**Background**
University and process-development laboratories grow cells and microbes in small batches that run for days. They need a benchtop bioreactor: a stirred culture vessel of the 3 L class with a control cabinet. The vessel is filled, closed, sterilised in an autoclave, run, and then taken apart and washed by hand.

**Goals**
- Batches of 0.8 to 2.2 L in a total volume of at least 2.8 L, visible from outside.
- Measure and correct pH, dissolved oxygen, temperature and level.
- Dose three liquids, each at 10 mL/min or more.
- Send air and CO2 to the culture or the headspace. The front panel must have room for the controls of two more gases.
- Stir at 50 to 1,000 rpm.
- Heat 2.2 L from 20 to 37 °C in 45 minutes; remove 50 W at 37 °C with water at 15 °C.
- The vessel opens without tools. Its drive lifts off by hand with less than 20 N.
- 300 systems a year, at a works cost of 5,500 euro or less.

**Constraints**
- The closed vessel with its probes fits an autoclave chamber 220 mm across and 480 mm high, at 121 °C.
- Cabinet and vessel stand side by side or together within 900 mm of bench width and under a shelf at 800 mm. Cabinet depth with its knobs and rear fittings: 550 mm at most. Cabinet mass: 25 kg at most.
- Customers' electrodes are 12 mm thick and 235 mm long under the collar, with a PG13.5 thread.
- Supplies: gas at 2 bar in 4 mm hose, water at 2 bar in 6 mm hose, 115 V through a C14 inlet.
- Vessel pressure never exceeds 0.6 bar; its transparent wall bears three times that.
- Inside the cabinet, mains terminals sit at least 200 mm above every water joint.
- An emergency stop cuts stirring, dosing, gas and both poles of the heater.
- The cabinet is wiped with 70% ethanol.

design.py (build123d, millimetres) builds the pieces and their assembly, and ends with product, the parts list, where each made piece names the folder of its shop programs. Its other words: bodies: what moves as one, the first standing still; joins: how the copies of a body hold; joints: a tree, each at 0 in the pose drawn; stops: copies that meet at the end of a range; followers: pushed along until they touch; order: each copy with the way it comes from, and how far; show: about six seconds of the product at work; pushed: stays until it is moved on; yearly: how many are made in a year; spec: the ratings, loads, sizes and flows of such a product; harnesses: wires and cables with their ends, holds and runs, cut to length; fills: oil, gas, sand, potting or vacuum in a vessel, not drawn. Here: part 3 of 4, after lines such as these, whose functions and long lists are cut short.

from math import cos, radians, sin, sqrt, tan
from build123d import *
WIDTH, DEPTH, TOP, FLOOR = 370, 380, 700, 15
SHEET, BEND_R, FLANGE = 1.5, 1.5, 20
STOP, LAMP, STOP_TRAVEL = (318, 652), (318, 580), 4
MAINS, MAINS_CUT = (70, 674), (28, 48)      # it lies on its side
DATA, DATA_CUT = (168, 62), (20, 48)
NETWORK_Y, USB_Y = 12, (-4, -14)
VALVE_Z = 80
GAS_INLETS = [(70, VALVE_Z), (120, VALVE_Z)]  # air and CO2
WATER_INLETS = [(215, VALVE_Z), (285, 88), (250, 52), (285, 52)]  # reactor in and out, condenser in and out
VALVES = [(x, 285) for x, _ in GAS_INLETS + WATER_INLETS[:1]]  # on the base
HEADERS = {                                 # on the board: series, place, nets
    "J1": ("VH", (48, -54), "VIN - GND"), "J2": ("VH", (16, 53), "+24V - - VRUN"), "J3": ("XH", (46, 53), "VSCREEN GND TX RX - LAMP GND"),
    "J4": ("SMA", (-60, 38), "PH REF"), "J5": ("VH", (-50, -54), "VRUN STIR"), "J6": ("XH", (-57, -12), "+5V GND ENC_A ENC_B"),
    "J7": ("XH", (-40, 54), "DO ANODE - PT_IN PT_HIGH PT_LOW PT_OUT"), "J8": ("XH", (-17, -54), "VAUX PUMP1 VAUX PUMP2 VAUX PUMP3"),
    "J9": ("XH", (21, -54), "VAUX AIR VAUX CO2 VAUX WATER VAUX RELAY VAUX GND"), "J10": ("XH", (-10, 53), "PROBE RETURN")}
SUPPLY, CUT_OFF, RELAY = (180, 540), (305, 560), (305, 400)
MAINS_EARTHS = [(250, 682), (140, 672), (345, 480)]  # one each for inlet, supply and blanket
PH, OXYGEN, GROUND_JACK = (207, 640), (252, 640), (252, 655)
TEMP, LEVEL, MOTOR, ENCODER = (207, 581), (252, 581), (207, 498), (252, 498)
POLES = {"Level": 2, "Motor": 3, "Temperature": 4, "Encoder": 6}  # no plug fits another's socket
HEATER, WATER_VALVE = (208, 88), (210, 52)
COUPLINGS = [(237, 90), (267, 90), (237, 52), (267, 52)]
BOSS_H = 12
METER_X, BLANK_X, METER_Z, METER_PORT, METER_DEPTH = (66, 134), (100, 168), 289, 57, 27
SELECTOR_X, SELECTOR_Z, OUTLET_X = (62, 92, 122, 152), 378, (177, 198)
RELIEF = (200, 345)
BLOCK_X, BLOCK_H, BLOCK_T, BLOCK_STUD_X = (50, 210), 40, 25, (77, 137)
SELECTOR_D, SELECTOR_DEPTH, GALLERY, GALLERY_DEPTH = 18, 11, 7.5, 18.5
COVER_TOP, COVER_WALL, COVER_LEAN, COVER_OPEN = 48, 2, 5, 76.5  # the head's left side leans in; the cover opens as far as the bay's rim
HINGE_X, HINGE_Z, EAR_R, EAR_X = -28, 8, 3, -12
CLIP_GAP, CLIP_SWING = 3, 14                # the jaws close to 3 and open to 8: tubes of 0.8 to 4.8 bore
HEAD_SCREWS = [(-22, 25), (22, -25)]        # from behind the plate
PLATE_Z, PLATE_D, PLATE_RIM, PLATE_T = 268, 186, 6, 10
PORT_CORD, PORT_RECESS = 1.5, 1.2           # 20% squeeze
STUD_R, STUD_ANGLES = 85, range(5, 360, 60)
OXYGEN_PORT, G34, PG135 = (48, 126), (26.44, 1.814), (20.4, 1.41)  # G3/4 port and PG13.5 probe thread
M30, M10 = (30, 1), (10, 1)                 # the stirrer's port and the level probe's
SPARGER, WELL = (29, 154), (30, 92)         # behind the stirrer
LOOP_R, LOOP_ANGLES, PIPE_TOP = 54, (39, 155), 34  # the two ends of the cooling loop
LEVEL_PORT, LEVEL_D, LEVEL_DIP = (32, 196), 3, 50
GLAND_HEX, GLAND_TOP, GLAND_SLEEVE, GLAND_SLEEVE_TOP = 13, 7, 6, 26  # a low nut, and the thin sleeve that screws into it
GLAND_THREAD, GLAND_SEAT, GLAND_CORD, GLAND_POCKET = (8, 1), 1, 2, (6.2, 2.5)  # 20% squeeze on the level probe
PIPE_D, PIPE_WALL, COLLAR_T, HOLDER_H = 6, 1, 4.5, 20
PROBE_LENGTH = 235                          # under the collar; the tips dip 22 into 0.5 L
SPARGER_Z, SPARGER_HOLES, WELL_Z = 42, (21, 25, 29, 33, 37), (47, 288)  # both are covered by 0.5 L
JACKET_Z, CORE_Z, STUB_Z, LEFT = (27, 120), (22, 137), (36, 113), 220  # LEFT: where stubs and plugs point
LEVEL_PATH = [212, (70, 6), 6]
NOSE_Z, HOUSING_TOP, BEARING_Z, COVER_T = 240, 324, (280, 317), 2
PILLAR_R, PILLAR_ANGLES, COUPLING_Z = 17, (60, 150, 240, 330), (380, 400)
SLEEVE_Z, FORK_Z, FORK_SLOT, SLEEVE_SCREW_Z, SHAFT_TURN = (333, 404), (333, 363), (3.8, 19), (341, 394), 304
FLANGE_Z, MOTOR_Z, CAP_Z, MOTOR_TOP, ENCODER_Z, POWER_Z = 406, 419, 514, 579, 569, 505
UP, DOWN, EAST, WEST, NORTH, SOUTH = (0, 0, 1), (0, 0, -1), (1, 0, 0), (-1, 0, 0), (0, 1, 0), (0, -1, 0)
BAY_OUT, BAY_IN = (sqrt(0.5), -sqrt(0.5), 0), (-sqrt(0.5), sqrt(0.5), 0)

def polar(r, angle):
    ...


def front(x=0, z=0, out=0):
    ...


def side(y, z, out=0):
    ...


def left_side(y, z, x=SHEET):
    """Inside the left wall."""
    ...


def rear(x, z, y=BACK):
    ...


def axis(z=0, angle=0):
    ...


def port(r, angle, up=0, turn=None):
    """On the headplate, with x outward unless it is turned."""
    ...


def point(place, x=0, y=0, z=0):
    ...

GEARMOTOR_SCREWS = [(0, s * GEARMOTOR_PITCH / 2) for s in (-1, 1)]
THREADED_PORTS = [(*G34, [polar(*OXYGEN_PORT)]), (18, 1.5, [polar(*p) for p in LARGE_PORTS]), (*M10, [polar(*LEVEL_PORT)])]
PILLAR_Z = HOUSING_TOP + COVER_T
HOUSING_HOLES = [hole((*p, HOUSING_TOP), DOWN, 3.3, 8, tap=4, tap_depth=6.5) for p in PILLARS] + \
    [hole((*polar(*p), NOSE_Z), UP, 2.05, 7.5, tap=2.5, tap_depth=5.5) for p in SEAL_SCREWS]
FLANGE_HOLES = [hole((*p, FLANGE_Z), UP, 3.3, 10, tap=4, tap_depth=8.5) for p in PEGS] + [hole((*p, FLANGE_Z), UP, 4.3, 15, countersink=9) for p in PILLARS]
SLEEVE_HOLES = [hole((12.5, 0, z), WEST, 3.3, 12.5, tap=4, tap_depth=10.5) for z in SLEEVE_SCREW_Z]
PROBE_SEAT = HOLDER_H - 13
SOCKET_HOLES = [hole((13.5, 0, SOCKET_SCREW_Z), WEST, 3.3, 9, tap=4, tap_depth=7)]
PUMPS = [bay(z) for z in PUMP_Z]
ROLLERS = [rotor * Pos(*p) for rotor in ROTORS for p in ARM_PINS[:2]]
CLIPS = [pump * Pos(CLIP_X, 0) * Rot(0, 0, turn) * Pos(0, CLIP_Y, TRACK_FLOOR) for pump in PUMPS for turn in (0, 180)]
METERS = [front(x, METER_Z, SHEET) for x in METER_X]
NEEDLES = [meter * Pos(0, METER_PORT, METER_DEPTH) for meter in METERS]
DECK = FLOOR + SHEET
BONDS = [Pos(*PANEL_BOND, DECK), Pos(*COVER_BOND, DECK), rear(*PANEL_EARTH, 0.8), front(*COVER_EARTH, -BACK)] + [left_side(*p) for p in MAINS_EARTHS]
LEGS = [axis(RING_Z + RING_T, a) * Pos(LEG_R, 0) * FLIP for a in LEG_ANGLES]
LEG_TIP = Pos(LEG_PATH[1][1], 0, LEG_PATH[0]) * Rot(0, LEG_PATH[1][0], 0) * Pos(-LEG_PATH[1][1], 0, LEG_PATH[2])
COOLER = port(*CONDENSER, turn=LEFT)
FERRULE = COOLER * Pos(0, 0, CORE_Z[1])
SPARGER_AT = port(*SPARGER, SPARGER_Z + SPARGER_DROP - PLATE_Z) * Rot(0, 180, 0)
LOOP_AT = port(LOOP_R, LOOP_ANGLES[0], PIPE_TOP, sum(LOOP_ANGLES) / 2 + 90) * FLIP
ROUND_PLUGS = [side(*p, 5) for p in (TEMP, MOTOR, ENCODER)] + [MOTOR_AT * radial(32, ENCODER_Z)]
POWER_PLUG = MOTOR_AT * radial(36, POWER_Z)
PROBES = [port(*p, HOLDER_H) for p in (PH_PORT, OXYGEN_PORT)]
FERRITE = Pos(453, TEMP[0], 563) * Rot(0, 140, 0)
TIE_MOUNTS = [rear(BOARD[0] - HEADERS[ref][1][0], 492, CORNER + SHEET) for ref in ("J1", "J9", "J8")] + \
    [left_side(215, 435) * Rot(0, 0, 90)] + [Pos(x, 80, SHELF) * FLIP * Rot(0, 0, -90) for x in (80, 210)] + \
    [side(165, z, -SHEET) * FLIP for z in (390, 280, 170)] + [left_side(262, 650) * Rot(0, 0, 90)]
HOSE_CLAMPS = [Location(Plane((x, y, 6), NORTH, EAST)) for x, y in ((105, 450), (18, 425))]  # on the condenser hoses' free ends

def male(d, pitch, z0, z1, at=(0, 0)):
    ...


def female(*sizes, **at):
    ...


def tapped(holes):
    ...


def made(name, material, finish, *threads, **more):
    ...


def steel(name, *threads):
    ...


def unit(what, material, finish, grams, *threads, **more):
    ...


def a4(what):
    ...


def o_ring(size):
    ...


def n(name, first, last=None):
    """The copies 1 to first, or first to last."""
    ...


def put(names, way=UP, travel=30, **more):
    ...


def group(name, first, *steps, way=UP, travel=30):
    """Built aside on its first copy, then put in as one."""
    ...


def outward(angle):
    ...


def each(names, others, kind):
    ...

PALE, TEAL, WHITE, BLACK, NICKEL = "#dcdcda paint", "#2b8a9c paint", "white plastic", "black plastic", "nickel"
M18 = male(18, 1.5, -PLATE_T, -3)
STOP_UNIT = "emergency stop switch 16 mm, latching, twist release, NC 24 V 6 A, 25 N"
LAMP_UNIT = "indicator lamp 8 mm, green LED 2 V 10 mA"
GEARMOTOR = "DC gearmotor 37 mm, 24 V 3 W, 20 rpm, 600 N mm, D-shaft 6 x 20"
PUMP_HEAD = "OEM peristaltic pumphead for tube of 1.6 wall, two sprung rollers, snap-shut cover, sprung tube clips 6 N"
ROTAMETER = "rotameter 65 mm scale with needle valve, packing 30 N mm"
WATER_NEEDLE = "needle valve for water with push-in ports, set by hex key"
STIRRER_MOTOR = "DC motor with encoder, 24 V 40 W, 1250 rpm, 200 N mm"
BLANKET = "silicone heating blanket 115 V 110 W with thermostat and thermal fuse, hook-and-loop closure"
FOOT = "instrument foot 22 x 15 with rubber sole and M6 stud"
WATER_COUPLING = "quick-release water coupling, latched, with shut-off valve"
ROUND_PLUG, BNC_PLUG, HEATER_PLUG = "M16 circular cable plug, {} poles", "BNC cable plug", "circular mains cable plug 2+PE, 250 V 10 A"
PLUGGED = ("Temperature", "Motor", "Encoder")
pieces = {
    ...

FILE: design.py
    **steel("Headplate", female(*M30, -PLATE_T, -PORT_RECESS), *[female(d, pitch, -PLATE_T, -PORT_RECESS, at=p) for d, pitch, places in THREADED_PORTS for p in places]),
    **steel("Bearing housing", male(*M30, PLATE_Z - PLATE_T - 1, PLATE_Z - 2), *tapped(HOUSING_HOLES)),
    **steel("Bearing spacer"), **steel("Upper cover"), **steel("Lower cover"), **steel("Coupling ring"),
    **steel("Pillar", male(4, 0.7, -7, -1.5), female(4, 0.7, COUPLING_Z[0] - PILLAR_Z - 7, COUPLING_Z[0] - PILLAR_Z)),
    **steel("Shaft"), **steel("Turbine hub"), **steel("Turbine blade"), **steel("Motor stud", male(4, 0.7, 7.5, 13.5)),
    **made("Motor flange", "aluminium 6061-T6", "aluminium", *tapped(FLANGE_HOLES)),
    **made("Coupling sleeve", "aluminium 6061-T6", "aluminium", *tapped(SLEEVE_HOLES)), **made("Fork", "acetal (POM)", BLACK),
    **steel("Port bush", male(10, 1, -1, 9.8)), **steel("Blind stopper", male(10, 1, -1, 9.8)), **steel("Small stopper", male(6, 1, -1, 6.8)),
    **steel("Level gland", male(*M10, -PLATE_T, -3), female(*GLAND_THREAD, GLAND_SEAT + 1.5, GLAND_TOP)),
    **steel("Gland cap", male(*GLAND_THREAD, GLAND_SEAT + 1.6, GLAND_TOP)), **steel("Cooling loop"),
    **steel("Baffle"), **steel("Sparger"), **steel("Thermowell"), **steel("Overlay pipe"), **steel("Pipe end"), **steel("Sample pipe"), **steel("Inlet tube"),
    **steel("Sample nipple", M18), **steel("Triple inlet", M18), **steel("Septum holder", M18, male(22, 1, 10, 15.2)),
    **made("Septum", "silicone", "#d9662b rubber"), **steel("Septum cap", female(22, 1, 0, 6)),
    **steel("pH holder", M18, female(*PG135, PROBE_SEAT + 3, HOLDER_H)),
    **steel("Oxygen holder", male(*G34, -PLATE_T, -3), female(*PG135, PROBE_SEAT + 3, HOLDER_H)),
    **steel("Condenser holder", M18, *tapped(SOCKET_HOLES)), **steel("Condenser foot"),
    **steel("Condenser core"), **steel("Condenser jacket"), **steel("Water stub"),
    **steel("Condenser head", male(22, 1, JACKET_Z[1] + 5.5, CORE_Z[1] - 4.2)), **steel("Condenser cap", female(22, 1, 0, 14)),
    **steel("Exhaust ferrule"), **steel("Exhaust elbow"),

    "Clinch nut": {"bought": "CLINCH M4"}, "Stud": {"bought": "STUD M4x10"}, "Earth stud": {"bought": "STUD M4x12"},
    "Turbine screw": unit("set screw with knurled cup point M4 x 4", "stainless steel 316", "stainless steel", 0.3, male(4, 0.7, -4, 0)),
    "Leg cap": unit("push-on foot for 8 mm rod, with slanted sole", "silicone", "#6f7a70 rubber", 1.3),
    "Edge guard": unit("edge trim for 1.5 mm sheet, 600 long", "rubber EPDM", "black rubber", 10),
    "Preload washer": unit("wave spring washer for a 608 bearing, 17.5 x 21.7, 40 N at 1 mm", "stainless spring steel 301", "stainless steel", 0.3),
    "Bay shim": a4("ISO7089 M4"), "Union nut": a4("ISO4035 M14x1"),
    "Standoff": {"bought": "STANDOFF M3x8"}, "Tapping screw": {"bought": "TAPPING 3.5x13"},
    "Cover screw": a4("ISO7045 M4x6"), "Board screw": a4("ISO7045 M3x6"), "Pump screw": a4("ISO7045 M3x6"),
    "Seal screw": a4("ISO4762 M2.5x6"), "Ring screw": a4("ISO4762 M4x25"), "Flange screw": a4("ISO10642 M4x20"),
    "Rotor screw": a4("ISO4026 M3x5"), "Fork screw": a4("ISO4026 M4x6"), "Condenser screw": a4("ISO4026 M4x5"),
    "Sleeve screw": a4("ISO4026 M4x8"), "Inlet plug": a4("ISO4026 M5x5"), "Gallery plug": a4("ISO4026 M8x8"),
    "Nut M4": a4("ISO4032 M4"), "Nut M6": a4("ISO4032 M6"), "Port nut": a4("ISO4032 M10x1"), "Thin nut": a4("ISO4035 M10x1"),
    "Lamp nut": a4("ISO4035 M8x1"), "Stand stud": a4("ROD M6x38"), "Shaft clip": a4("DIN6799 6"),
    "Bearing outer": a4("BEARING 608"), "Bearing inner": a4("BEARING 608"),
    "Main O-ring": o_ring("135x4"), "Housing O-ring": o_ring("30x1.5"), "Holder O-ring": o_ring("26.5x1.5"), "Port O-ring": o_ring("18x1.5"),
    "Probe O-ring": o_ring("12x2.5"), "Plug O-ring": o_ring("15.5x1.5"), "Bush O-ring": o_ring("10x1.5"), "Small O-ring": o_ring("6x1.5"),
    "Ferrule O-ring": o_ring("11.5x1.5"), "Gland O-ring": o_ring("3x2"), "Seat O-ring": {"bought": "ORING 2.5x1.5", "material": "rubber FKM", "finish": "black rubber"},
    "Weld stud": unit("weld stud ISO 13918 M4 x 10", "mild steel S235", "steel", 0.9, male(4, 0.7, 1, 10)),
    "Block stud": unit("weld stud ISO 13918 M4 x 30", "mild steel S235", "steel", 2.6, male(4, 0.7, 1, 30)),
    "Washer": unit("heavy washer DIN 7349 M4", "stainless steel 304", "stainless steel", 1.2),
    "Earth lock washer": unit("serrated lock washer DIN 6798 M4", "spring steel", "zinc steel", 0.15),
    "Data ports": unit("snap-in data port module, RJ45 and two USB-A, with three leads", "ABS V0", BLACK, 25),
    "Cross pin": unit("spring pin ISO 8752 3 x 16", "stainless steel 316", "stainless steel", 0.58),
    "Lip seal": unit("rotary shaft lip seal 8 x 16 x 7 FKM", "rubber FKM", "black rubber", 2),
    "Panel nut": unit("panel nut M16 x 1", "brass", NICKEL, 4, female(16, 1, 0, 4)),
    "Foot": unit(FOOT, "PA6", WHITE, 9, male(6, 1, FLOOR, FLOOR + 9)), "Foot sole": unit(FOOT, "rubber NBR", "#c8c8c4 rubber", 0.7),

    "Touchscreen": unit("open-frame touch display computer 10.4 inch, 24 V 12 W", "glass", "#c9c2bd plastic", 1300),
    "Stop switch": unit(STOP_UNIT, "PA6", "#e8bd1c plastic", 20, male(16, 1, -14, 0)), "Stop button": unit(STOP_UNIT, "PA6", "#b8232f plastic", 8),
    "Lamp bezel": unit(LAMP_UNIT, "PA6", BLACK, 3, male(8, 1, -18, 0)), "Lamp": unit(LAMP_UNIT, "PC", "#7fe020 plastic", 0.07),
    "Gearmotor": unit(GEARMOTOR, "steel", "zinc steel", 190, *[female(3, 0.5, -8, -SHEET, at=p) for p in GEARMOTOR_SCREWS]),
    "Gearmotor shaft": unit(GEARMOTOR, "stainless steel 304", "stainless steel", 6.5),
    "Pump track": unit(PUMP_HEAD, "PA6-GF30", "#303035 plastic", 65, *[female(3, 0.5, 0, 7, at=p) for p in HEAD_SCREWS]),
    "Pump rotor": unit(PUMP_HEAD, "PA6-GF30", "#303034 plastic", 18), "Roller": unit(PUMP_HEAD, "PA6", "#55555a plastic", 0.6),
    "Tube clip": unit(PUMP_HEAD, "acetal (POM)", WHITE, 2.7), "Pump cover": unit(PUMP_HEAD, "PC", "clear", 17),
    **{name: unit(PUMP_HEAD, "stainless steel 304", "stainless steel", grams) for name, grams in (("Roller pin", 1), ("Clip pin", 0.3), ("Hinge pin", 0.3))},
    "Rotameter": unit(ROTAMETER, "aluminium", "#1e2026 paint", 190, *[male(10, 1, -16, 0, at=(0, s * METER_PORT)) for s in (-1, 1)]),
    "Rotameter glass": unit(ROTAMETER, "glass", "clear", 25), "Needle valve": unit(ROTAMETER, "stainless steel 316", "stainless steel", 25, female(5, 0.5, 15, 26)),
    "Needle knob": unit(ROTAMETER, "PA6", BLACK, 8, male(5, 0.5, 18, 28)),
    "Blanking cap": unit("snap-in blanking cap for a 10.4 hole", "PA6", BLACK, 1, flexible=True),
    "Relief valve": unit("panel relief valve 0.5 bar, push-in inlet, vent stub", "PP", WHITE, 8, male(10, 1, -12, 0)),
    "Sparger relief": unit("relief valve M5 with gasket, 0.5 bar", "stainless steel 316", NICKEL, 8, male(5, 0.8, -5, 0)),
    "Push-in fitting": unit("push-in fitting M5 with gasket, for 4 mm hose", "stainless steel 316", NICKEL, 5, male(5, 0.8, -4, 0)),
    "Non-return fitting": unit("push-in non-return fitting M5 with gasket, for 4 mm hose", "stainless steel 316", NICKEL, 6, male(5, 0.8, -4, 0)),
    "Bulkhead union": unit("push-in bulkhead union M10 x 1, for 4 mm hose", "stainless steel 316", NICKEL, 14, male(10, 1, -16, 0)),
    "Water union": unit("push-in bulkhead union M14 x 1, for 6 mm hose", "stainless steel 316", NICKEL, 28, male(14, 1, -16, 0)),
    "Solenoid valve": unit("solenoid valve 2/2 normally closed, 24 V 2 W, 4 mm push-in ports", "PA6", BLACK, 110),
    "Cooling valve": unit("solenoid valve 2/2 for water, normally closed, 24 V 2 W, IP65, 6 mm push-in ports", "PPS-GF40", BLACK, 120),
    "Water valve": unit(WATER_NEEDLE, "stainless steel 316", "stainless steel", 28, male(10, 1, -12, 0), female(11, 0.5, 3, 11)),
    "Water valve stem": unit(WATER_NEEDLE, "stainless steel 316", "stainless steel", 6, male(11, 0.5, 6, 15)),
    "Water coupling": unit(WATER_COUPLING, "acetal (POM)", WHITE, 8, male(10, 1, -10, 0)),
    "Coupling latch": unit(WATER_COUPLING, "stainless steel 304", "stainless steel", 0.8),
    "Hose insert": unit(WATER_COUPLING, "acetal (POM)", WHITE, 4),
    "Hose tie": unit("cable tie 4 wide, as hose clip", "PA6", BLACK, 0.25),
    "Hose clamp": unit("mini screw hose clamp 9 to 11", "stainless steel 304", "stainless steel", 4),
    "pH socket": unit("insulated BNC bulkhead socket, long", "brass", NICKEL, 14, male(10, 1, -22, 0)),
    "Oxygen socket": unit("insulated BNC bulkhead socket", "brass", NICKEL, 10, male(10, 1, -10, 0)),
    "Ground jack": unit("uninsulated 2 mm chassis jack", "brass", NICKEL, 2, male(4, 0.7, -8, 0)),
    "BNC plug": unit(BNC_PLUG, "brass", NICKEL, 12), "BNC boot": unit(BNC_PLUG, "PVC", BLACK, 2),
    **{f"{use} socket": unit(f"M16 circular panel socket, {poles} poles, 5 A", "brass", NICKEL, 15, male(16, 1, -12, 0), *[male(16, 0.75, 3, 11)] * (use in PLUGGED))
       for use, poles in POLES.items()},
    "Ferrite": unit("clip-on ferrite for 4 mm cable", "PA6", "#e4e0d6 plastic", 10),  # it snaps shut round the temperature cable
    "Tie mount": unit("self-adhesive cable tie mount 19 x 19", "PA6", WHITE, 0.7),
    **{f"{use} plug": unit(ROUND_PLUG.format(POLES[use]), "brass", NICKEL, 30, female(16, 0.75, 0, 6)) for use in PLUGGED},
    **{f"{use} gland": unit(ROUND_PLUG.format(POLES[use]), "PA6", BLACK, 2) for use in PLUGGED},
    "Power plug": unit("circular motor plug, shell 10, with cable clamp", "aluminium", "#57503f paint", 30, female(16, 0.75, 0, 6)),
    "Blanket socket": unit("circular mains panel socket 2+PE, 250 V 10 A, IP67, with potted leads", "PA6", BLACK, 14, male(16, 1, -14, 0), male(18, 1, 7, 15)),
    "Blanket plug ring": unit(HEATER_PLUG, "brass", NICKEL, 8, female(18, 1, 0, 7)), "Blanket plug": unit(HEATER_PLUG, "PA6", BLACK, 30),

    "Mains inlet": unit("snap-in mains inlet C14 with switch and fuse, 250 V 4 A", "PA6 V0", BLACK, 35),
    "Power supply": unit("enclosed power supply 115/230 V to 24 V 150 W, on its fixing brackets", "aluminium", "aluminium", 480),
    "Heater relay": unit("solid-state relay 240 V 10 A, input 24 V, with terminal cover", "PBT-GF30 V0", BLACK, 90),
    "Cut-off relay": unit("flange-mounted power relay, two NO contacts 250 V 10 A, coil 24 V 1 W, with terminal cover", "PBT-GF30 V0", BLACK, 70),
    "Blanket": unit(BLANKET, "silicone", "#c8431c rubber", 254), "Blanket closure": unit(BLANKET, "fabric", "black fabric", 8),
    "Motor": unit(STIRRER_MOTOR, "steel", "#8a8583 paint", 1400, *[female(4, 0.7, MOTOR_Z, MOTOR_Z + 10, at=polar(PILLAR_R, a - LEFT)) for a in PILLAR_ANGLES],
                  *[{"male": True, "d": 16, "pitch": 0.75, "from": [x, 0, z], "to": [x + 8, 0, z]} for x, z in ((30, ENCODER_Z), (34, POWER_Z))]),
    "Motor shaft": unit(STIRRER_MOTOR, "steel", "steel", 21),
    "pH probe": unit(f"autoclavable pH electrode 12 x {PROBE_LENGTH}, PG13.5", "glass", "#b8232f plastic", 70, male(*PG135, -9, 1), male(12, 1, 36, 44)),
    "Oxygen probe": unit(f"autoclavable oxygen electrode 12 x {PROBE_LENGTH}, PG13.5", "stainless steel 316L", "stainless steel", 140, male(*PG135, -9, 1)),
    "Probe plug": unit("screw-on coaxial electrode plug", "PA6", BLACK, 10, female(12, 1, 36, 44)),
    "Temperature probe": unit("Pt-100 sensor 3 x 235 with four-wire lead", "stainless steel 316L", "stainless steel", 18),
    "Level rod": unit("level probe 3 x 225, PTFE-sleeved between its bare ends", "stainless steel 316L", "stainless steel", 10),
}

bodies = {
    "frame": ["Base-1"],
    "stop": ["Stop button-1"],
    "head": ["Headplate-1", "Main O-ring-1", "Bearing housing-1", "Housing O-ring-1", *n("Bearing outer", 2), "Preload washer-1", *n("Lip seal", 2),
             "Lower cover-1", *n("Seal screw", 3), "Upper cover-1", *n("Pillar", 4), "Coupling ring-1", *n("Ring screw", 4), *n("Port O-ring", 5),
             "Holder O-ring-1", *n("Bush O-ring", 8), *n("Small O-ring", 4), *n("Port bush", 5), *n("Blind stopper", 2), *n("Small stopper", 4),
             *n("Port nut", 4), *n("Thin nut", 15, 17), *n("Nut M6", 7, 10), *n("Baffle", 3), "Sparger-1", "Thermowell-1", "Overlay pipe-1", *n("Pipe end", 2),
             "Temperature probe-1", "Level gland-1", "Gland O-ring-1", "Gland cap-1", "Cooling loop-1",
             "Sample nipple-1", "Sample pipe-1", "Triple inlet-1", *n("Inlet tube", 3), "Septum holder-1",
             "Septum-1", "Septum cap-1", "pH holder-1", "Oxygen holder-1", *n("Probe O-ring", 2), "pH probe-1", "Probe plug-1", "Condenser foot-1",
             "Condenser core-1", "Condenser jacket-1", "Condenser head-1", *n("Water stub", 2), "Exhaust ferrule-1", "Exhaust elbow-1",
             "Plug O-ring-5", "Ferrule O-ring-1", "Condenser cap-1", "Condenser holder-1", "Condenser screw-1"],
    "stirrer": ["Shaft-1", "Cross pin-1", "Bearing spacer-1", *n("Bearing inner", 2), *n("Shaft clip", 2), *n("Turbine hub", 2), *n("Turbine blade", 12), *n("Turbine screw", 2)],
    "motor": ["Motor-1", "Motor flange-1", *n("Flange screw", 4), *n("Motor stud", 4), "Power plug-1", "Encoder plug-2", "Encoder gland-2"],
    "coupling": ["Motor shaft-1", "Coupling sleeve-1", "Sleeve screw-1", "Fork-1", "Fork screw-1"],
    "probe": ["Oxygen probe-1"],
    "level rod": ["Level rod-1"],
    "water stem": ["Water valve stem-1"],
    **{f"nut {k}": [f"Knurled nut-{k}"] for k in range(1, 7)},
    **{f"rotor {k}": [f"Gearmotor shaft-{k}", f"Pump rotor-{k}", *n("Roller pin", 4 * k - 3, 4 * k)] for k in (1, 2, 3)},
    **{f"roller {k}": [f"Roller-{k}"] for k in range(1, 7)},
    **{f"clip {k}": [f"Tube clip-{k}"] for k in range(1, 7)},
    **{f"cover {k}": [f"Pump cover-{k}"] for k in (1, 2, 3)},
    **{f"selector {k}": [f"Selector-{k}", f"Plug O-ring-{k}"] for k in (1, 2, 3, 4)},
    **{f"needle {k}": [f"Needle knob-{k}"] for k in (1, 2)},
}


def joint(name, kind, on, moves, place, way, **more):
    return {"name": name, "type": kind, "on": on, "moves": moves, "at": point(place), "axis": way, **more}


NUT_OFF, PROBE_OFF, MOTOR_LIFT, HEAD_LIFT = 10 * 360, 6.5 * 360, 75, 250
LEVEL_OUT = LEVEL_DIP + GLAND_SLEEVE_TOP
joints = [
    joint("stop", "turn-slide", "frame", "stop", front(*STOP), NORTH, range=[0, STOP_TRAVEL]),  # its twist ends at 45 degrees inside the switch
    *[joint(f"nut {k}", "screw", "frame", f"nut {k}", port(STUD_R, a), UP, pitch=1, range=[0, NUT_OFF], comes_out=True) for k, a in enumerate(STUD_ANGLES, 1)],
    joint("head lift", "slide", "frame", "head", axis(PLATE_Z), UP, range=[0, HEAD_LIFT], comes_out=True, holds_by="hand",
          after={f"nut {k}": NUT_OFF for k in range(1, 7)}),
    joint("motor lift", "slide", "head", "motor", axis(COUPLING_Z[1]), UP, range=[0, MOTOR_LIFT], comes_out=True),
    joint("drive", "hinge", "motor", "coupling", axis(MOTOR_Z), UP),
    joint("stir", "hinge", "head", "stirrer", axis(BEARING_Z[1]), UP),
    # The pH probe unscrews likewise, and condenser, plugs and hose inserts come off; they have no joints
    joint("probe", "screw", "head", "probe", PROBES[1], UP, pitch=PG135[1], range=[0, PROBE_OFF], comes_out=True),
    joint("level", "slide", "head", "level rod", port(*LEVEL_PORT), UP, range=[LEVEL_OUT - LEVEL_PATH[0] - 0.5, LEVEL_OUT + 1], comes_out=True,
          holds_by=["Gland O-ring-1", "Level rod-1"]),
    *[joint(f"pump {k}", "hinge", "frame", f"rotor {k}", pump, BAY_OUT) for k, pump in enumerate(PUMPS, 1)],
    *[joint(f"roller {k}", "hinge", f"rotor {(k + 1) // 2}", f"roller {k}", place * Pos(0, 0, 28), BAY_OUT) for k, place in enumerate(ROLLERS, 1)],
    *[joint(f"clip {k}", "hinge", "frame", f"clip {k}", clip, clip.x_axis.direction, range=[0, CLIP_SWING], after={f"cover {(k + 1) // 2}": COVER_OPEN},
            holds_by=[f"Pump track-{(k + 1) // 2}", f"Tube clip-{k}"]) for k, clip in enumerate(CLIPS, 1)],
    *[joint(f"cover {k}", "hinge", "frame", f"cover {k}", pump * Pos(HINGE_X, 0, HINGE_Z), DOWN, range=[0, COVER_OPEN], holds_by=[f"Pump track-{k}", f"Pump cover-{k}"])
      for k, pump in enumerate(PUMPS, 1)],
    *[joint(f"selector {k}", "hinge", "frame", f"selector {k}", front(x, SELECTOR_Z), SOUTH, holds_by=[f"Plug O-ring-{k}", "Selector block-1"])
      for k, x in enumerate(SELECTOR_X, 1)],
    *[joint(f"needle {k}", "screw", "frame", f"needle {k}", place, SOUTH, pitch=0.5, range=[-1440, 720], holds_by=[f"Needle knob-{k}", f"Needle valve-{k}"])
      for k, place in enumerate(NEEDLES, 1)],
    joint("water valve", "screw", "frame", "water stem", side(*WATER_VALVE), EAST, pitch=0.5, range=[-1440, 720], holds_by=["Water valve stem-1", "Water valve-1"]),
]

PANEL_STUDS = [*n("Weld stud", 4), "Weld stud-11", *n("Block stud", 2)]
joins = [
    # The case is stitch-welded from inside, the panels' studs are stud-welded, and the stainless work is TIG-welded.
    *each(["Left wall-1", "Right wall-1"], "Base-1", "weld"), *each(["Left wall-1", "Right wall-1"], "Roof-1", "weld"),
    *each(n("Leg", 4) + n("Stand stud", 6), "Stand ring-1", "weld"), *each(n("Leg", 4), "Hoop-1", "weld"),
    *each(n("Turbine blade", 6), "Turbine hub-1", "weld"), *each(n("Turbine blade", 7, 12), "Turbine hub-2", "weld"),
    *each(n("Baffle", 3), n("Small stopper", 3), "weld"), *each(n("Inlet tube", 3), "Triple inlet-1", "weld"),
    *each(["Sparger-1", "Thermowell-1", "Overlay pipe-1"], [*n("Port bush", 2), "Port bush-5"], "weld"), *each(["Sparger-1", "Thermowell-1"], n("Pipe end", 2), "weld"),
    *each(n("Port bush", 3, 4), "Cooling loop-1", "weld"), ["Sample pipe-1", "Sample nipple-1", "weld"], ["Exhaust elbow-1", "Exhaust ferrule-1", "weld"],
    *each(["Condenser foot-1", "Condenser head-1"], "Condenser core-1", "weld"),
    *each(["Condenser foot-1", "Condenser head-1", *n("Water stub", 2)], "Condenser jacket-1", "weld"),
    *each(PANEL_STUDS, "Gas panel-1", "weld"), *each(n("Weld stud", 5, 10), sorted(2 * n("Pump plate", 3)), "weld"),
    *each(n("Stud", 6) + n("Earth stud", 2), "Base-1", "press"), ["Earth stud-3", "Back cover-1", "press"], *each(n("Standoff", 6), "Roof-1", "press"),
    *each(n("Clinch nut", 3) + n("Stud", 7, 12) + n("Earth stud", 4, 6), "Left wall-1", "press"), *each(n("Clinch nut", 4, 6), "Right wall-1", "press"),
    *each(n("Pump rotor", 3), n("Gearmotor shaft", 3), "press"),
    *each(n("Lip seal", 2), "Bearing housing-1", "press"), *each(n("Hose tie", 4), n("Hose insert", 4), "clamp"),
    *each(n("Leg cap", 4), n("Leg", 4), "press"), *each(n("Bearing inner", 2) + ["Cross pin-1"], "Shaft-1", "press"),
    ["Main O-ring-1", "Headplate-1", "press"],  # stretched onto its groove's inner wall
    *each(n("Blanking cap", 4), "Gas panel-1", "snap"), ["Mains inlet-1", "Roof-1", "snap"], ["Data ports-1", "Base-1", "snap"],
    *each(n("Tie mount", 3) + n("Tie mount", 5, 6), "Roof-1", "glue"), *each(["Tie mount-4", "Tie mount-10"], "Left wall-1", "glue"),
    *each(n("Tie mount", 7, 9), "Right wall-1", "glue"),
    ["Cushion-1", "Stand ring-1", "rests"], ["Vessel-1", "Cushion-1", "rests"], ["Temperature probe-1", "Thermowell-1", "rests"],
    ["Edge guard-1", "Roof-1", "clamp"],
    ["Blanket-1", "Vessel-1", "clamp"],  # drawn snug by its hook-and-loop strip
    # Thread sealant in the gas block, and thread locker on the dry screws that turn or shake
    *each(n("Gallery plug", 4) + n("Inlet plug", 2) + n("Gas outlet", 2), "Selector block-1", "glue"),
    *each(n("Pump screw", 6), sorted(2 * n("Gearmotor", 3)), "glue"),
    *each(["Sleeve screw-1", "Fork screw-1"], "Coupling sleeve-1", "glue"),
    *each(n("Motor stud", 4), "Motor flange-1", "glue"), *each(n("Flange screw", 4), "Motor-1", "glue"),
]


def pump_steps(k):
    pair = 2 * k - 1, 2 * k
    head = [f"Pump track-{k}", f"Pump rotor-{k}", f"Pump cover-{k}", *n("Roller pin", 4 * k - 3, 4 * k),
            *[copy for name in ("Roller", "Tube clip", "Clip pin", "Hinge pin") for copy in n(name, *pair)]]
    return group(
        f"pump {k}", f"Pump plate-{k}", put(n("Weld stud", 3 + 2 * k, 4 + 2 * k), BAY_IN),
        put([f"Gearmotor-{k}", f"Gearmotor shaft-{k}"], BAY_IN), put(n("Pump screw", *pair), BAY_OUT),
        put(head, BAY_OUT), put(n("Pump screw", 5 + 2 * k, 6 + 2 * k), BAY_IN), way=BAY_OUT, travel=90)


def turbine_steps(k):
    blades = [put(name, outward(SHAFT_TURN + 30 + 60 * i)) for i, name in enumerate(n("Turbine blade", 6 * k - 5, 6 * k))]
    return [*group(f"turbine {k}", f"Turbine hub-{k}", *blades, way=DOWN, travel=100), put(f"Turbine screw-{k}", outward(SHAFT_TURN))]


UNDER_LINTEL = [[40, 0, 0], [0, 0, -60], [0, 300, 0]]  # from the left wall out through the back
order = [
    {"put": ["Base-1"]}, put(n("Stud", 6) + n("Earth stud", 2), DOWN),
    *group("left wall", "Left wall-1", put(n("Clinch nut", 3), SOUTH, 10), put(n("Stud", 7, 12) + n("Earth stud", 4, 6), WEST), travel=120),
    *group("right wall", "Right wall-1", put(n("Clinch nut", 4, 6), SOUTH, 10), way=EAST),
    *group("roof", "Roof-1", put(n("Standoff", 6), SOUTH), travel=260),
    *[put([f"Foot-{k}", f"Foot sole-{k}"], DOWN) for k in (1, 2, 3, 4)], put(n("Nut M6", 4)),
    {"put": ["Edge guard-1"], "in_place": "wound"},  # a strip that is pushed on round the hand hole
    *group("bay", "Pump bay-1", *pump_steps(1), *pump_steps(2), *pump_steps(3), put(n("Washer", 5, 10), BAY_IN), put(n("Nut M4", 17, 22), BAY_IN), way=BAY_OUT, travel=100),
    put(n("Tapping screw", 9, 10), DOWN), put(n("Bay shim", 2), BAY_IN), put(n("Tapping screw", 11, 12)),
    *group("gas panel", "Gas panel-1", put(PANEL_STUDS, NORTH), put(n("Blanking cap", 4) + ["Relief valve-1"], SOUTH),
           *[put([f"Rotameter-{k}", f"Rotameter glass-{k}", f"Needle valve-{k}", f"Needle knob-{k}"], SOUTH) for k in (1, 2)], put(n("Thin nut", 10, 14), NORTH),
           *group("manifold", "Selector block-1", put(n("Gallery plug", 2), WEST), put(n("Gallery plug", 3, 4), EAST), put(n("Seat O-ring", 8), SOUTH),
                  put("Push-in fitting-1", DOWN), put(n("Inlet plug", 2) + n("Non-return fitting", 2), NORTH),
                  *[step for k in (1, 2, 3, 4) for step in group(f"selector {k}", f"Selector-{k}", put(f"Plug O-ring-{k}", SOUTH), way=SOUTH)], way=NORTH, travel=45),
           put(n("Nut M4", 23, 24), NORTH), put(n("Gas outlet", 2), SOUTH), put(n("Outlet collar", 2), SOUTH), way=SOUTH, travel=60),
    put(n("Washer", 4) + ["Earth lock washer-3"], NORTH, 12), put(n("Nut M4", 13, 16), NORTH, 12), put("Sparger relief-1", UP, 12),
    put(["pH boss-1", "Water plate-1", "Oxygen socket-1", "Ground jack-1", *[f"{use} socket-1" for use in POLES], *n("Hanger bobbin", 2)], EAST),
    put(["pH socket-1", "Blanket socket-1", *n("Hanger stud", 2)], EAST, 40), put(["Water valve-1", "Water valve stem-1"], EAST),
    *[put([f"Water coupling-{k}", f"Coupling latch-{k}", f"Hose insert-{k}"], EAST) for k in (1, 2, 3, 4)], put(n("Hose tie", 4), EAST),
    put(["Nut M4-25", *n("Thin nut", 2), *n("Panel nut", 4), *n("Nut M6", 5, 6)], path=[[-45, 0, 0], [0, 0, -30], [0, 300, 0]]),
    put([*n("Thin nut", 3, 7), "Panel nut-5"], path=[[-45, 0, 0], [0, 0, 150], [0, 300, 0]]),
    put([*n("Bulkhead union", 2), *n("Water union", 4), "Mains inlet-1", "Data ports-1"], NORTH),
    put(n("Thin nut", 8, 9) + n("Union nut", 4), path=[[0, -30, 0], [0, 0, 120], [0, 100, 0]]),
    put([*n("Solenoid valve", 2), "Cooling valve-1", *n("Earth lock washer", 2)], path=[[0, 0, 120], [0, 330, 0]]), put(n("Nut M4", 6)),
    put(["Power supply-1", "Cut-off relay-1", "Heater relay-1", *n("Earth lock washer", 5, 7), "Tie mount-4", "Tie mount-10"], path=UNDER_LINTEL), put(n("Nut M4", 7, 12), EAST),
    *group("hood", "Hood-1", put("Touchscreen-1", NORTH, 110), put(n("Tapping screw", 5, 8), NORTH, 100), put(["Stop switch-1", "Stop button-1"], SOUTH, 40),
           put(["Lamp bezel-1", "Lamp-1"], SOUTH), put(["Panel nut-6", "Lamp nut-1"], NORTH, 100), way=SOUTH, travel=110),
    put(n("Tapping screw", 4), path=[[0, 40, 0], [0, 0, -60], [0, 300, 0]]),
    put(["Control board-1", *n("Tie mount", 3), *n("Tie mount", 5, 6)], path=[[0, 40, 0], [0, 0, -30], [0, 300, 0]]),
    put(n("Tie mount", 7, 9), WEST), put(n("Board screw", 6), NORTH),
    put(n("Nut M4", 26, 27), UP, 12), put("Nut M4-28", NORTH, 12), put(n("Nut M4", 30, 32), path=UNDER_LINTEL),
    # The earth lead goes under the cover's nut just before the cover is put on
    *group("back", "Back cover-1", put("Earth stud-3", NORTH), put("Earth lock washer-4", SOUTH), put("Nut M4-29", SOUTH), way=NORTH), put(n("Cover screw", 6), NORTH),

    *group("stand", "Stand ring-1", put(n("Leg", 4), DOWN), put("Hoop-1", DOWN, 60), put(n("Stand stud", 6)),
           *[put(f"Leg cap-{k}", (leg * LEG_TIP).z_axis.direction) for k, leg in enumerate(LEGS, 1)]),
    *group("glass", "Vessel-1", put("Cushion-1", DOWN, 260), travel=280), {"put": ["Blanket-1", "Blanket closure-1"], "in_place": "wound"},
    *group("head", "Headplate-1", put(["Main O-ring-1", *n("Bush O-ring", 7), *n("Small O-ring", 4)], DOWN),
           put(["Housing O-ring-1", "Holder O-ring-1", "Bush O-ring-8", *n("Port O-ring", 5)]), put("Level gland-1"), put("Gland O-ring-1"), put("Gland cap-1"),
           put([*n("Blind stopper", 2), "Small stopper-4"], DOWN),
           *[step for k in (1, 2, 3) for step in group(f"baffle {k}", f"Small stopper-{k}", put(f"Baffle-{k}", DOWN), way=DOWN)],
           *group("well", "Thermowell-1", put("Pipe end-2", DOWN), put("Port bush-2", UP, 40), way=DOWN, travel=40),
           *group("overlay", "Overlay pipe-1", put("Port bush-5", UP, 60), way=DOWN, travel=60),
           put([*n("Port nut", 2), *n("Thin nut", 15, 16), *n("Nut M6", 7, 10)], UP, 40),
           *group("stirrer", "Bearing housing-1", put("Preload washer-1", UP, 50),
                  *group("spindle", "Shaft-1", put("Shaft clip-1", WEST), put(["Bearing outer-2", "Bearing inner-2"], UP, 40), put("Shaft clip-2", WEST),
                         put("Bearing spacer-1", DOWN, 270), put(["Bearing outer-1", "Bearing inner-1"], DOWN, 240), travel=280),
                  put("Lip seal-2", DOWN, 210), put("Lip seal-1", DOWN, 200), put("Lower cover-1", DOWN, 190), put(n("Seal screw", 3), DOWN),
                  put("Upper cover-1"), put("Cross pin-1", outward(SHAFT_TURN + 90)), put(n("Pillar", 4)), put("Coupling ring-1"), put(n("Ring screw", 4)), travel=240),
           *turbine_steps(2), *turbine_steps(1),
           *group("sparger", "Sparger-1", put("Pipe end-1", outward(SPARGER[1] + 180)), put("Port bush-1", UP, 60), way=DOWN, travel=60), put("Thin nut-17", UP, 40),
           *group("loop", "Cooling loop-1", put(n("Port bush", 3, 4), UP, 60), way=DOWN, travel=60), put(n("Port nut", 3, 4), UP, 40),
           *group("sampler", "Sample pipe-1", put("Sample nipple-1", DOWN, 240), travel=250),
           *group("inlets", "Triple inlet-1", *[put(name) for name in n("Inlet tube", 3)]),
           put(["Septum holder-1", "pH holder-1", "Oxygen holder-1", "Condenser holder-1"]),
           put(["Septum-1", *n("Probe O-ring", 2)]), put("Septum cap-1"),
           *group("condenser", "Condenser foot-1", put("Condenser core-1"), put("Condenser jacket-1", UP, 120), put("Condenser head-1"), put(n("Water stub", 2), outward(LEFT)),
                  *group("exhaust", "Exhaust elbow-1", put("Condenser cap-1", DOWN), put("Exhaust ferrule-1", DOWN), put("Ferrule O-ring-1", DOWN)),
                  put("Plug O-ring-5", DOWN)), put("Condenser screw-1", outward(LEFT), 10),
           put(["pH probe-1", "Oxygen probe-1", "Level rod-1"], UP, 250), travel=260),
    put(n("Knurled nut", 6)), put("Temperature probe-1", UP, 250),
    *group("motor", ["Motor-1", "Motor shaft-1"], put("Motor flange-1", DOWN, 40), put(n("Flange screw", 4) + n("Motor stud", 4), DOWN),
           *group("coupling", "Coupling sleeve-1", put("Fork-1", DOWN), put("Fork screw-1", outward(SHAFT_TURN)), way=DOWN),
           put("Sleeve screw-1", outward(SHAFT_TURN)), travel=110),
    *[put([f"{use} plug-1", f"{use} gland-1"], EAST) for use in PLUGGED], put(["Encoder plug-2", "Encoder gland-2"], outward(LEFT)), put("Power plug-1", outward(LEFT)),
    put(["BNC plug-1", "BNC boot-1"], EAST, turn={"at": point(side(*PH)), "axis": EAST, "angle": 90}), put("Ferrite-1", EAST),
    put(["Blanket plug ring-1", "Blanket plug-1"], EAST), put("Probe plug-1"), put(n("Hose clamp", 2), WEST),
]


# ---- Wiring and hoses ----
def end(on, by, at, out, **more):
    return {"on": on, "by": by, "at": at, "out": out, **more}


def header(ref):
    return {"board": "Control board-1", "ref": ref}


def cups(on, place, behind):
    """The solder cups behind a socket in the right wall."""
    return end(on, "solder", point(side(*place, -behind)), WEST, row=UP, pitch=3)


def fork(at, along):
    return {"at": at, "along": along}


def sleeved(*via):
    return {"via": via, "cover": "sleeve"}


def tie(k):
    return {"tie": f"Tie mount-{k}", "at": point(TIE_MOUNTS[k - 1], z=7.5), "along": TIE_MOUNTS[k - 1].y_axis.direction}


def leads(ref, to, pins, size, colours, amps):
    """Wires from pins of a header to the pins of one end in turn."""
    nets = HEADERS[ref][2].split()
    return [[nets[pin - 1], f"board.{pin}", f"{to}.{k}", f"{size} {colour}", amps] for k, (pin, colour) in enumerate(zip(pins, colours.split()), 1)]


def loom(name, ends, runs, wires, **holds):
    return {"name": name, "after": "Board screw-1", "ends": ends, "holds": holds, "runs": runs, "wires": wires}


def cable(name, kind, d, a, b, run, after=None, holds=None, **more):
    return {"name": name, **({"after": after} if after else {}), "ends": {"a": a, "b": b}, "holds": holds or {}, "runs": [["a", *run, "b"]],
            "cables": [{"kind": kind, "d": d, "from": "a", "to": "b", **more}]}


def hose(name, d, a, b, *run):
    return cable(name, {4: "PU hose 4x2.5", 6: "PU hose 6x4"}[d], d, end(a[0], "fitting", *a[1:]), end(b[0], "fitting", *b[1:]), run, "Board screw-1")


def union(k):
    return f"Bulkhead union-{k}", point(rear(*GAS_INLETS[k - 1]), z=-16), SOUTH


def water_union(k):
    return f"Water union-{k}", point(rear(*WATER_INLETS[k - 1]), z=-16), SOUTH


def valve_port(k, way):
    return VALVE_COPIES[k - 1], point(Pos(*VALVES[k - 1], VALVE_Z), y=20 * way[1]), way


def meter_port(k, way):
    return f"Rotameter-{k}", point(METERS[k - 1], 0, way * METER_PORT, -16), NORTH


def coupling(k):
    return f"Water coupling-{k}", point(side(*COUPLINGS[k - 1], SHEET - 18)), WEST


def round_plug(k, on, use, copy=1):
    return end(on, f"M17 {POLES[use]}", point(ROUND_PLUGS[k - 1], z=51), ROUND_PLUGS[k - 1].z_axis.direction, drawn=f"{use} gland-{copy}")


def terminals(on, place, up, high, out, pitch):
    """The screw terminals of a unit on the left wall."""
    return end(on, "ferrule", point(left_side(*place), 0, up, high), out, row=NORTH, pitch=pitch)


def wall_earth(k, out):
    return end(f"Earth stud-{3 + k}", "ring M4", point(left_side(*MAINS_EARTHS[k - 1]), z=0.8), out, row=EAST)


def water_hose(k, free_end, out, *run):
    """The condenser's two carry the clamps that are tightened on its stubs."""
    holds = {"clamp": {"by": f"Hose clamp-{k - 2}", "at": point(HOSE_CLAMPS[k - 3], z=4.5), "along": WEST}} if "clamp" in run else {}
    return cable(f"Water hose {k}", "reinforced silicone hose 10x5 red", 10, end(f"Hose insert-{k}", "fitting", point(side(*COUPLINGS[k - 1], SHEET + 36)), EAST),
                 {"by": "open", "at": free_end, "out": out}, run, holds=holds)


LIVE, NEUTRAL, GROUND = "0.75 mm2 brown 600 V", "0.75 mm2 blue 600 V", "0.75 mm2 green-yellow 600 V"
VALVE_COPIES = [*n("Solenoid valve", 2), "Cooling valve-1"]
harnesses = [
    loom("Mains", {"inlet": end("Mains inlet-1", "spade 4.8", point(rear(*MAINS), z=-24), SOUTH, row=EAST, pitch=9),
                   "supply": terminals("Power supply-1", SUPPLY, 79.5, 18, UP, 9.5), "cutoff": terminals("Cut-off relay-1", CUT_OFF, 22.5, 24, UP, 20),
                   "earth": wall_earth(1, NORTH), "bond": wall_earth(2, NORTH)},
         [["inlet", 50, "y1"], ["y1", 70, "earth"], ["y1", 85, "cutoff"], ["y1", 65, "t", 42, "y2"], ["y2", 60, "supply"], ["y2", 80, "bond"]],
         [["L", "inlet.1", "supply.1", LIVE, 2], ["N", "inlet.2", "supply.2", NEUTRAL, 2], ["PE", "inlet.3", "earth.1", GROUND],
          ["PE", "bond.1", "supply.3", GROUND], ["L", "supply.1", "cutoff.1", LIVE, 1], ["N", "supply.2", "cutoff.2", NEUTRAL, 1]],
         y1=fork((40, 310, 665), WEST), t=tie(10), y2=fork((14, 222, 655), SOUTH)),
    # The stop drops the cut-off relay, which parts both poles. The socket's leads are potted in: there is no mains joint near the water.
    loom("Heater", {"cutoff": terminals("Cut-off relay-1", CUT_OFF, -22.5, 24, DOWN, 20), "relay": terminals("Heater relay-1", RELAY, 22.5, 19, UP, 20),
                    "earth": wall_earth(3, SOUTH), "socket": end("Blanket socket-1", "lead", point(side(*HEATER, SHEET - 14)), WEST, row=UP, pitch=4)},
         [["cutoff", 80, "y"], ["relay", 60, "y"], ["earth", 70, "y"],
          sleeved("y", 75, "t4", 175, "t5", 132, "t6", 215, "t7", 112, "t8", 112, "t9", 125, (330, 195, 105), "socket")],
         [["SAFE L", "cutoff.1", "relay.1", LIVE, 1], ["HEAT L", "relay.2", "socket.1", LIVE, 1], ["HEAT N", "cutoff.2", "socket.2", NEUTRAL, 1],
          ["PE", "earth.1", "socket.3", GROUND]], y=fork((18, 270, 470), SOUTH), **{f"t{k}": tie(k) for k in range(4, 10)}),
    *[loom(name, {"case": end(stud, "ring M4", point(a, z=0.8), out, row=UP), "sheet": end(other, "ring M4", point(b, z=0.8), DOWN, row=b.z_axis.direction)},
           [["case", *run, "sheet"]], [["PE", "case.1", "sheet.1", GROUND]])
      for name, stud, a, out, other, b, run in (("Panel earth", "Earth stud-1", BONDS[0], SOUTH, "Weld stud-11", BONDS[2], [230, (195, 18, 110)]),
                                                ("Cover earth", "Earth stud-2", BONDS[1], NORTH, "Earth stud-3", BONDS[3], [240, (28, 310, 50), (28, 285, 110)]))],
    loom("Supply", {"board": header("J1"), "supply": terminals("Power supply-1", SUPPLY, -70, 30, EAST, 9.5)},
         [["board", 75, (207, 140, 515), "t"], sleeved("t", 210, (170, 130, 465), "supply")], leads("J1", "supply", (1, 3), "AWG18", "red black", 3), t=tie(1)),
    loom("Valves and relays", {"board": header("J9"), "relay": terminals("Heater relay-1", RELAY, -12, 24, EAST, 20),
                               "cutoff": terminals("Cut-off relay-1", CUT_OFF, 0, 36, EAST, 20),
                               **{f"v{k}": end(name, "lead", (*p, DECK + 75), UP, row=EAST, pitch=3) for k, (name, p) in enumerate(zip(VALVE_COPIES, VALVES), 1)}},
         [["board", 70, (234, 135, 515), "t"], sleeved("t", 80, "y1"), sleeved("y1", 200, "y2"), sleeved("y1", 305, "y3"),
          ["y2", 120, "relay"], ["y2", 120, "cutoff"], ["y3", 135, "v1"], ["y3", 110, "v2"], ["y3", 140, "v3"]],
         [w for k, colour in enumerate(("white", "violet", "blue"), 1) for w in leads("J9", f"v{k}", (2 * k - 1, 2 * k), "AWG24", "red " + colour, 0.1)]
         + leads("J9", "relay", (7, 8), "AWG24", "red orange", 0.02) + leads("J9", "cutoff", (9, 10), "AWG24", "red black", 0.05),
         t=tie(2), y1=fork((210, 150, 440), NORTH), y2=fork((100, 295, 470), WEST), y3=fork((140, 265, 190), DOWN)),
    loom("Pumps", {"board": header("J8"), **{f"m{k}": end(f"Gearmotor-{k}", "solder", point(pump, z=-58), -Vector(BAY_OUT), row=UP, pitch=12)
                                             for k, pump in enumerate(PUMPS, 1)}},
         [["board", 70, (272, 135, 515), "t", 100, "y1"], ["y1", 70, "m1"], ["y1", 135, "y2"], ["y2", 70, "m2"], ["y2", 205, (236, 132, 150), "m3"]],
         [w for k, colour in enumerate(("white", "yellow", "green"), 1) for w in leads("J8", f"m{k}", (2 * k - 1, 2 * k), "AWG24", "red " + colour, 0.15)],
         t=tie(3), y1=fork((242, 128, 405), DOWN), y2=fork((240, 130, 278), DOWN)),
    loom("Screen", {"board": header("J3"), "screen": end("Touchscreen-1", "JST XH 4", (100, 40, 600), NORTH, row=EAST),
                    "lamp": end("Lamp bezel-1", "lead", point(front(*LAMP, -18)), NORTH, row=UP, pitch=3)},
         [["board", 115, (180, 145, 610), "y"], ["y", 75, "screen"], ["y", 225, (190, 65, 590), (290, 60, 580), "lamp"]],
         leads("J3", "screen", (1, 2, 3, 4), "AWG24", "red black white green", 0.5) + leads("J3", "lamp", (6, 7), "AWG24", "yellow black", 0.01), y=fork((140, 100, 600), SOUTH)),
    # Soldered to the switch while the hood is on the bench
    {**loom("Stop", {"board": {**header("J2"), "after": "Board screw-1"}, "stop": end("Stop switch-1", "solder", point(front(*STOP, -32)), NORTH, row=UP, pitch=7)},
            [["board", 365, (200, 155, 650), (145, 100, 645), (190, 70, 650), (290, 68, 652), "stop"]], leads("J2", "stop", (1, 4), "AWG18", "red orange", 2.5)),
     "after": "Panel nut-6"},
    cable("pH lead", "coax PTFE", 1.8, header("J4"), cups("pH socket-1", PH, 10), [105], "Board screw-1", amps=0.01),
    loom("Sensors", {"board": header("J7"), "oxygen": cups("Oxygen socket-1", OXYGEN, 10), "temp": cups("Temperature socket-1", TEMP, 12)},
         [["board", 60, "y"], *[{"via": ["y", mm, name], "cover": "twisted"} for name, mm in (("oxygen", 115), ("temp", 95))]],
         leads("J7", "oxygen", (1, 2), "AWG26 PTFE", "white black", 0.01) + leads("J7", "temp", (4, 5, 6, 7), "AWG26 PTFE", "red red white white", 0.01),
         y=fork((295, 175, 632), NORTH)),
    loom("Level", {"board": header("J10"), "level": cups("Level socket-1", LEVEL, 12), "jack": cups("Ground jack-1", GROUND_JACK, 8)},
         [["board", 115, "y"], ["y", 115, "level"], ["y", 105, "jack"]],
         leads("J10", "level", (1, 2), "AWG26 PTFE", "white black", 0.01) + leads("J10", "jack", (2,), "AWG26 PTFE", "black", 0.01), y=fork((270, 225, 635), NORTH)),
    loom("Stirrer", {"board": header("J5"), "socket": cups("Motor socket-1", MOTOR, 12)},
         [["board", 130, (310, 185, 505), "socket"]], leads("J5", "socket", (1, 2), "AWG20", "red blue", 1.7)),
    loom("Encoder", {"board": header("J6"), "socket": cups("Encoder socket-1", ENCODER, 12)},
         [sleeved("board", 210, (305, 190, 560), (315, 248, 505), "socket")], leads("J6", "socket", (1, 2, 3, 4), "AWG26", "red black white green", 0.05)),

    *[cable(name, kind, d, end("Data ports-1", "mould", point(rear(*DATA), 0, y, -24), SOUTH), end("Touchscreen-1", plug, (x, 40, 560), NORTH, row=EAST),
            [675, (166, 318 + y, 105), (140, 310 + y, 250), (x + 10, 175, 525)], "Board screw-1", amps=0.5)
      for name, kind, d, plug, y, x in (("Data lead", "Cat6", 5, "RJ45", NETWORK_Y, 70), ("USB lead 1", "USB cable", 4, "USB-A", USB_Y[0], 95),
                                        ("USB lead 2", "USB cable", 4, "USB-A", USB_Y[1], 120))],

    *[hose(f"{gas} in", 4, union(k), valve_port(k, NORTH), 59) for k, gas in enumerate(("Air", "CO2"), 1)],
    *[hose(f"{gas} to meter", 4, valve_port(k, SOUTH), meter_port(k, -1), 310, (METER_X[k - 1], 140, 155)) for k, gas in enumerate(("Air", "CO2"), 1)],
    *[hose(f"Meter {k} to selector", 4, meter_port(k, 1), (f"Non-return fitting-{k}", (x, BLOCK_T + 16, SELECTOR_Z), NORTH),
           180, (METER_X[k - 1], 70, 338), (x, 98, 362), (x, 72, 385))
      for k, x in enumerate(SELECTOR_X[::3], 1)],
    hose("Overlay to relief", 4, ("Push-in fitting-1", (OUTLET_X[0], GALLERY_DEPTH, SELECTOR_Z - BLOCK_H / 2 - 16), DOWN),
         ("Relief valve-1", point(front(*RELIEF, SHEET - 22)), NORTH), 180, (180, 40, 298), (190, 76, 315), (198, 60, 345)),
    # The reactor's water passes the cooling valve to hoses 1 and 2, which are clamped on the cooling loop for a run.
    hose("Reactor water in", 6, water_union(1), valve_port(3, NORTH), 58),
    hose("Cooling valve to coupling", 6, valve_port(3, SOUTH), coupling(1), 170, (245, 228, 84)),
    hose("Reactor water out", 6, water_union(2), coupling(2), 145, (300, 285, 90)),
    hose("Condenser water in", 6, water_union(3), ("Water valve-1", point(side(*WATER_VALVE, SHEET - 24)), WEST), 225, (272, 238, 42)),
    hose("Valve to coupling", 6, ("Water valve-1", point(side(*WATER_VALVE, SHEET - 18), x=-4.5), SOUTH), coupling(3),
         215, (325, 160, 55), (290, 195, 66), (315, 235, 60)),
    hose("Condenser water out", 6, water_union(4), coupling(4), 145, (300, 285, 52)),

    cable("Motor cable", "2x0.75 cable white", 6.5, round_plug(2, "Motor socket-1", "Motor"),
          end("Motor-1", "M17 2", point(POWER_PLUG, z=41), outward(LEFT), drawn="Power plug-1"),
          [1225, (473, 207, 454), (478, 200, 315), (516, 215, 226), (545, 240, 70), (525, 200, 5), (485, 100, 5), (480, 20, 115), (520, 0, 280), (550, -10, 416), (590, -5, 492)],
          amps=1.7),
    cable("Encoder cable", "4x0.14 cable white", 7, round_plug(3, "Encoder socket-1", "Encoder"), round_plug(4, "Motor-1", "Encoder", 2),
          [1200, (458, 252, 459), (467, 262, 302), (510, 280, 130), (560, 235, 50), (565, 160, 70), (575, 110, 185), (570, 65, 317), (570, 25, 452), (580, -5, 525), (600, -8, 562)],
          amps=0.05),
    cable("pH cable", "coax black", 5, end("pH socket-1", "BNC", point(side(*PH, BOSS_H + 56)), EAST, drawn="BNC boot-1"),
          end("pH probe-1", "BNC", point(PROBES[0], z=70), UP, drawn="Probe plug-1"),
          [1480, (470, 207, 619), (504, 215, 557), (619, 240, 376), (707, 265, 248), (738, 285, 157), (710, 290, 100), (640, 260, 40), (600, 175, 4), (572, 105, 4),
           (570, 45, 97), (555, 25, 215), (560, 25, 334), (600, 40, 397)], amps=0.01),
    cable("Temperature cable", "4x0.14 cable grey", 4, round_plug(1, "Temperature socket-1", "Temperature"),
          end("Temperature probe-1", "mould", point(port(*WELL, WELL_Z[1] + 14 - PLATE_Z)), UP),
          [35, "ferrite", 425, (495, 200, 483), (528, 185, 401), (577, 165, 376), (665, 120, 355)],
          holds={"ferrite": {"by": "Ferrite-1", "at": point(FERRITE), "along": FERRITE.z_axis.direction}}, amps=0.01),
    cable("Blanket cable", "3x0.75 silicone cable black", 6, end("Blanket socket-1", "M17 3", point(side(*HEATER, SHEET + 94)), EAST, drawn="Blanket plug-1"),
          end("Blanket-1", "mould", point(axis(70, 135), 78), outward(135)), [520, (530, 218, 55), (575, 310, 16), (622, 352, 4), (650, 300, 4), (605, 180, 40)], amps=1),
    water_hose(1, (640, 418, 5), WEST, 625, (490, 255, 88), (500, 370, 30), (440, 470, 20), (490, 510, 5), (560, 435, 5)),
    water_hose(2, (637, 432, 5), outward(160), 625, (465, 285, 85), (470, 370, 35), (415, 475, 20), (490, 535, 5), (565, 470, 5)),
    water_hose(3, point(HOSE_CLAMPS[0], z=-15.5), EAST, 680, (480, 245, 50), (520, 340, 5), (430, 445, 5), "clamp", 20),
    water_hose(4, point(HOSE_CLAMPS[1], z=-15.5), EAST, 680, (465, 275, 45), (495, 350, 5), (420, 422, 5), "clamp", 20),
]


def act(name, joint, to, grip, at, hold, by, curve):
    return {"act": name, "joint": joint, "from": 0, "to": to, "grip": grip, "at": at, "hold": hold, "by": by, "curve": curve, "source": "worked"}


def gas_way(k, outlet, turn):
    """From a selector's inlet to one outlet; a quarter turn shuts it."""
    return {"of": "air", "bar": 2, "in": (SELECTOR_X[k - 1], BLOCK_T + 14, SELECTOR_Z), "out": (OUTLET_X[outlet], -26, SELECTOR_Z), "bore": 2,
            "open": {f"selector {k}": turn}, "shut": {f"selector {k}": 90}}


spec = {
    # Only the vessel is autoclaved, without motor, blanket and cables.
    "volts": 115, "watts": 220, "rpm": 1250, "bar": 0.5, "range_c": [5, 121], "hot": {"Blanket-1": 80},
    "meets": ["water", "ethanol", "autoclave"],
    "wetted": ["Vessel-1", "Headplate-1", "Main O-ring-1", "Shaft-1", "Lip seal-1", "Turbine hub-1", "Turbine blade-1", "Baffle-1", "Sparger-1",
               "Cooling loop-1", "Sample pipe-1", "Thermowell-1", "Overlay pipe-1", "Inlet tube-1", "Septum-1", "Condenser core-1", "Level gland-1", "Gland O-ring-1"],
    "mates": [["pH holder-1", "electrode 12 hole"], ["Oxygen holder-1", "PG13.5 port"]],
    "loads": [{"in": "Vessel-1", "bar": 0.5}, {"joint": "stir", "newton_metres": 0.2}],
    "work": [{"drive": "drive", "by": "motor", "out": "stir", "travel": 360, "newtons": 160, "rated": 200}],
    "flows": [gas_way(1, 1, 0), gas_way(4, 0, 180),
              {"of": "air", "bar": 0.5, "in": point(SPARGER_AT, z=2), "out": point(FERRULE, 26, 0, 21), "bore": 1},
              {"of": "water", "bar": 2, "in": point(LOOP_AT, z=2), "out": point(port(LOOP_R, LOOP_ANGLES[1], PIPE_TOP - 2)), "bore": 3},
              {"of": "water", "bar": 2, "in": point(COOLER, 34, 0, STUB_Z[0]), "out": point(COOLER, 34, 0, STUB_Z[1]), "bore": 2.5}],
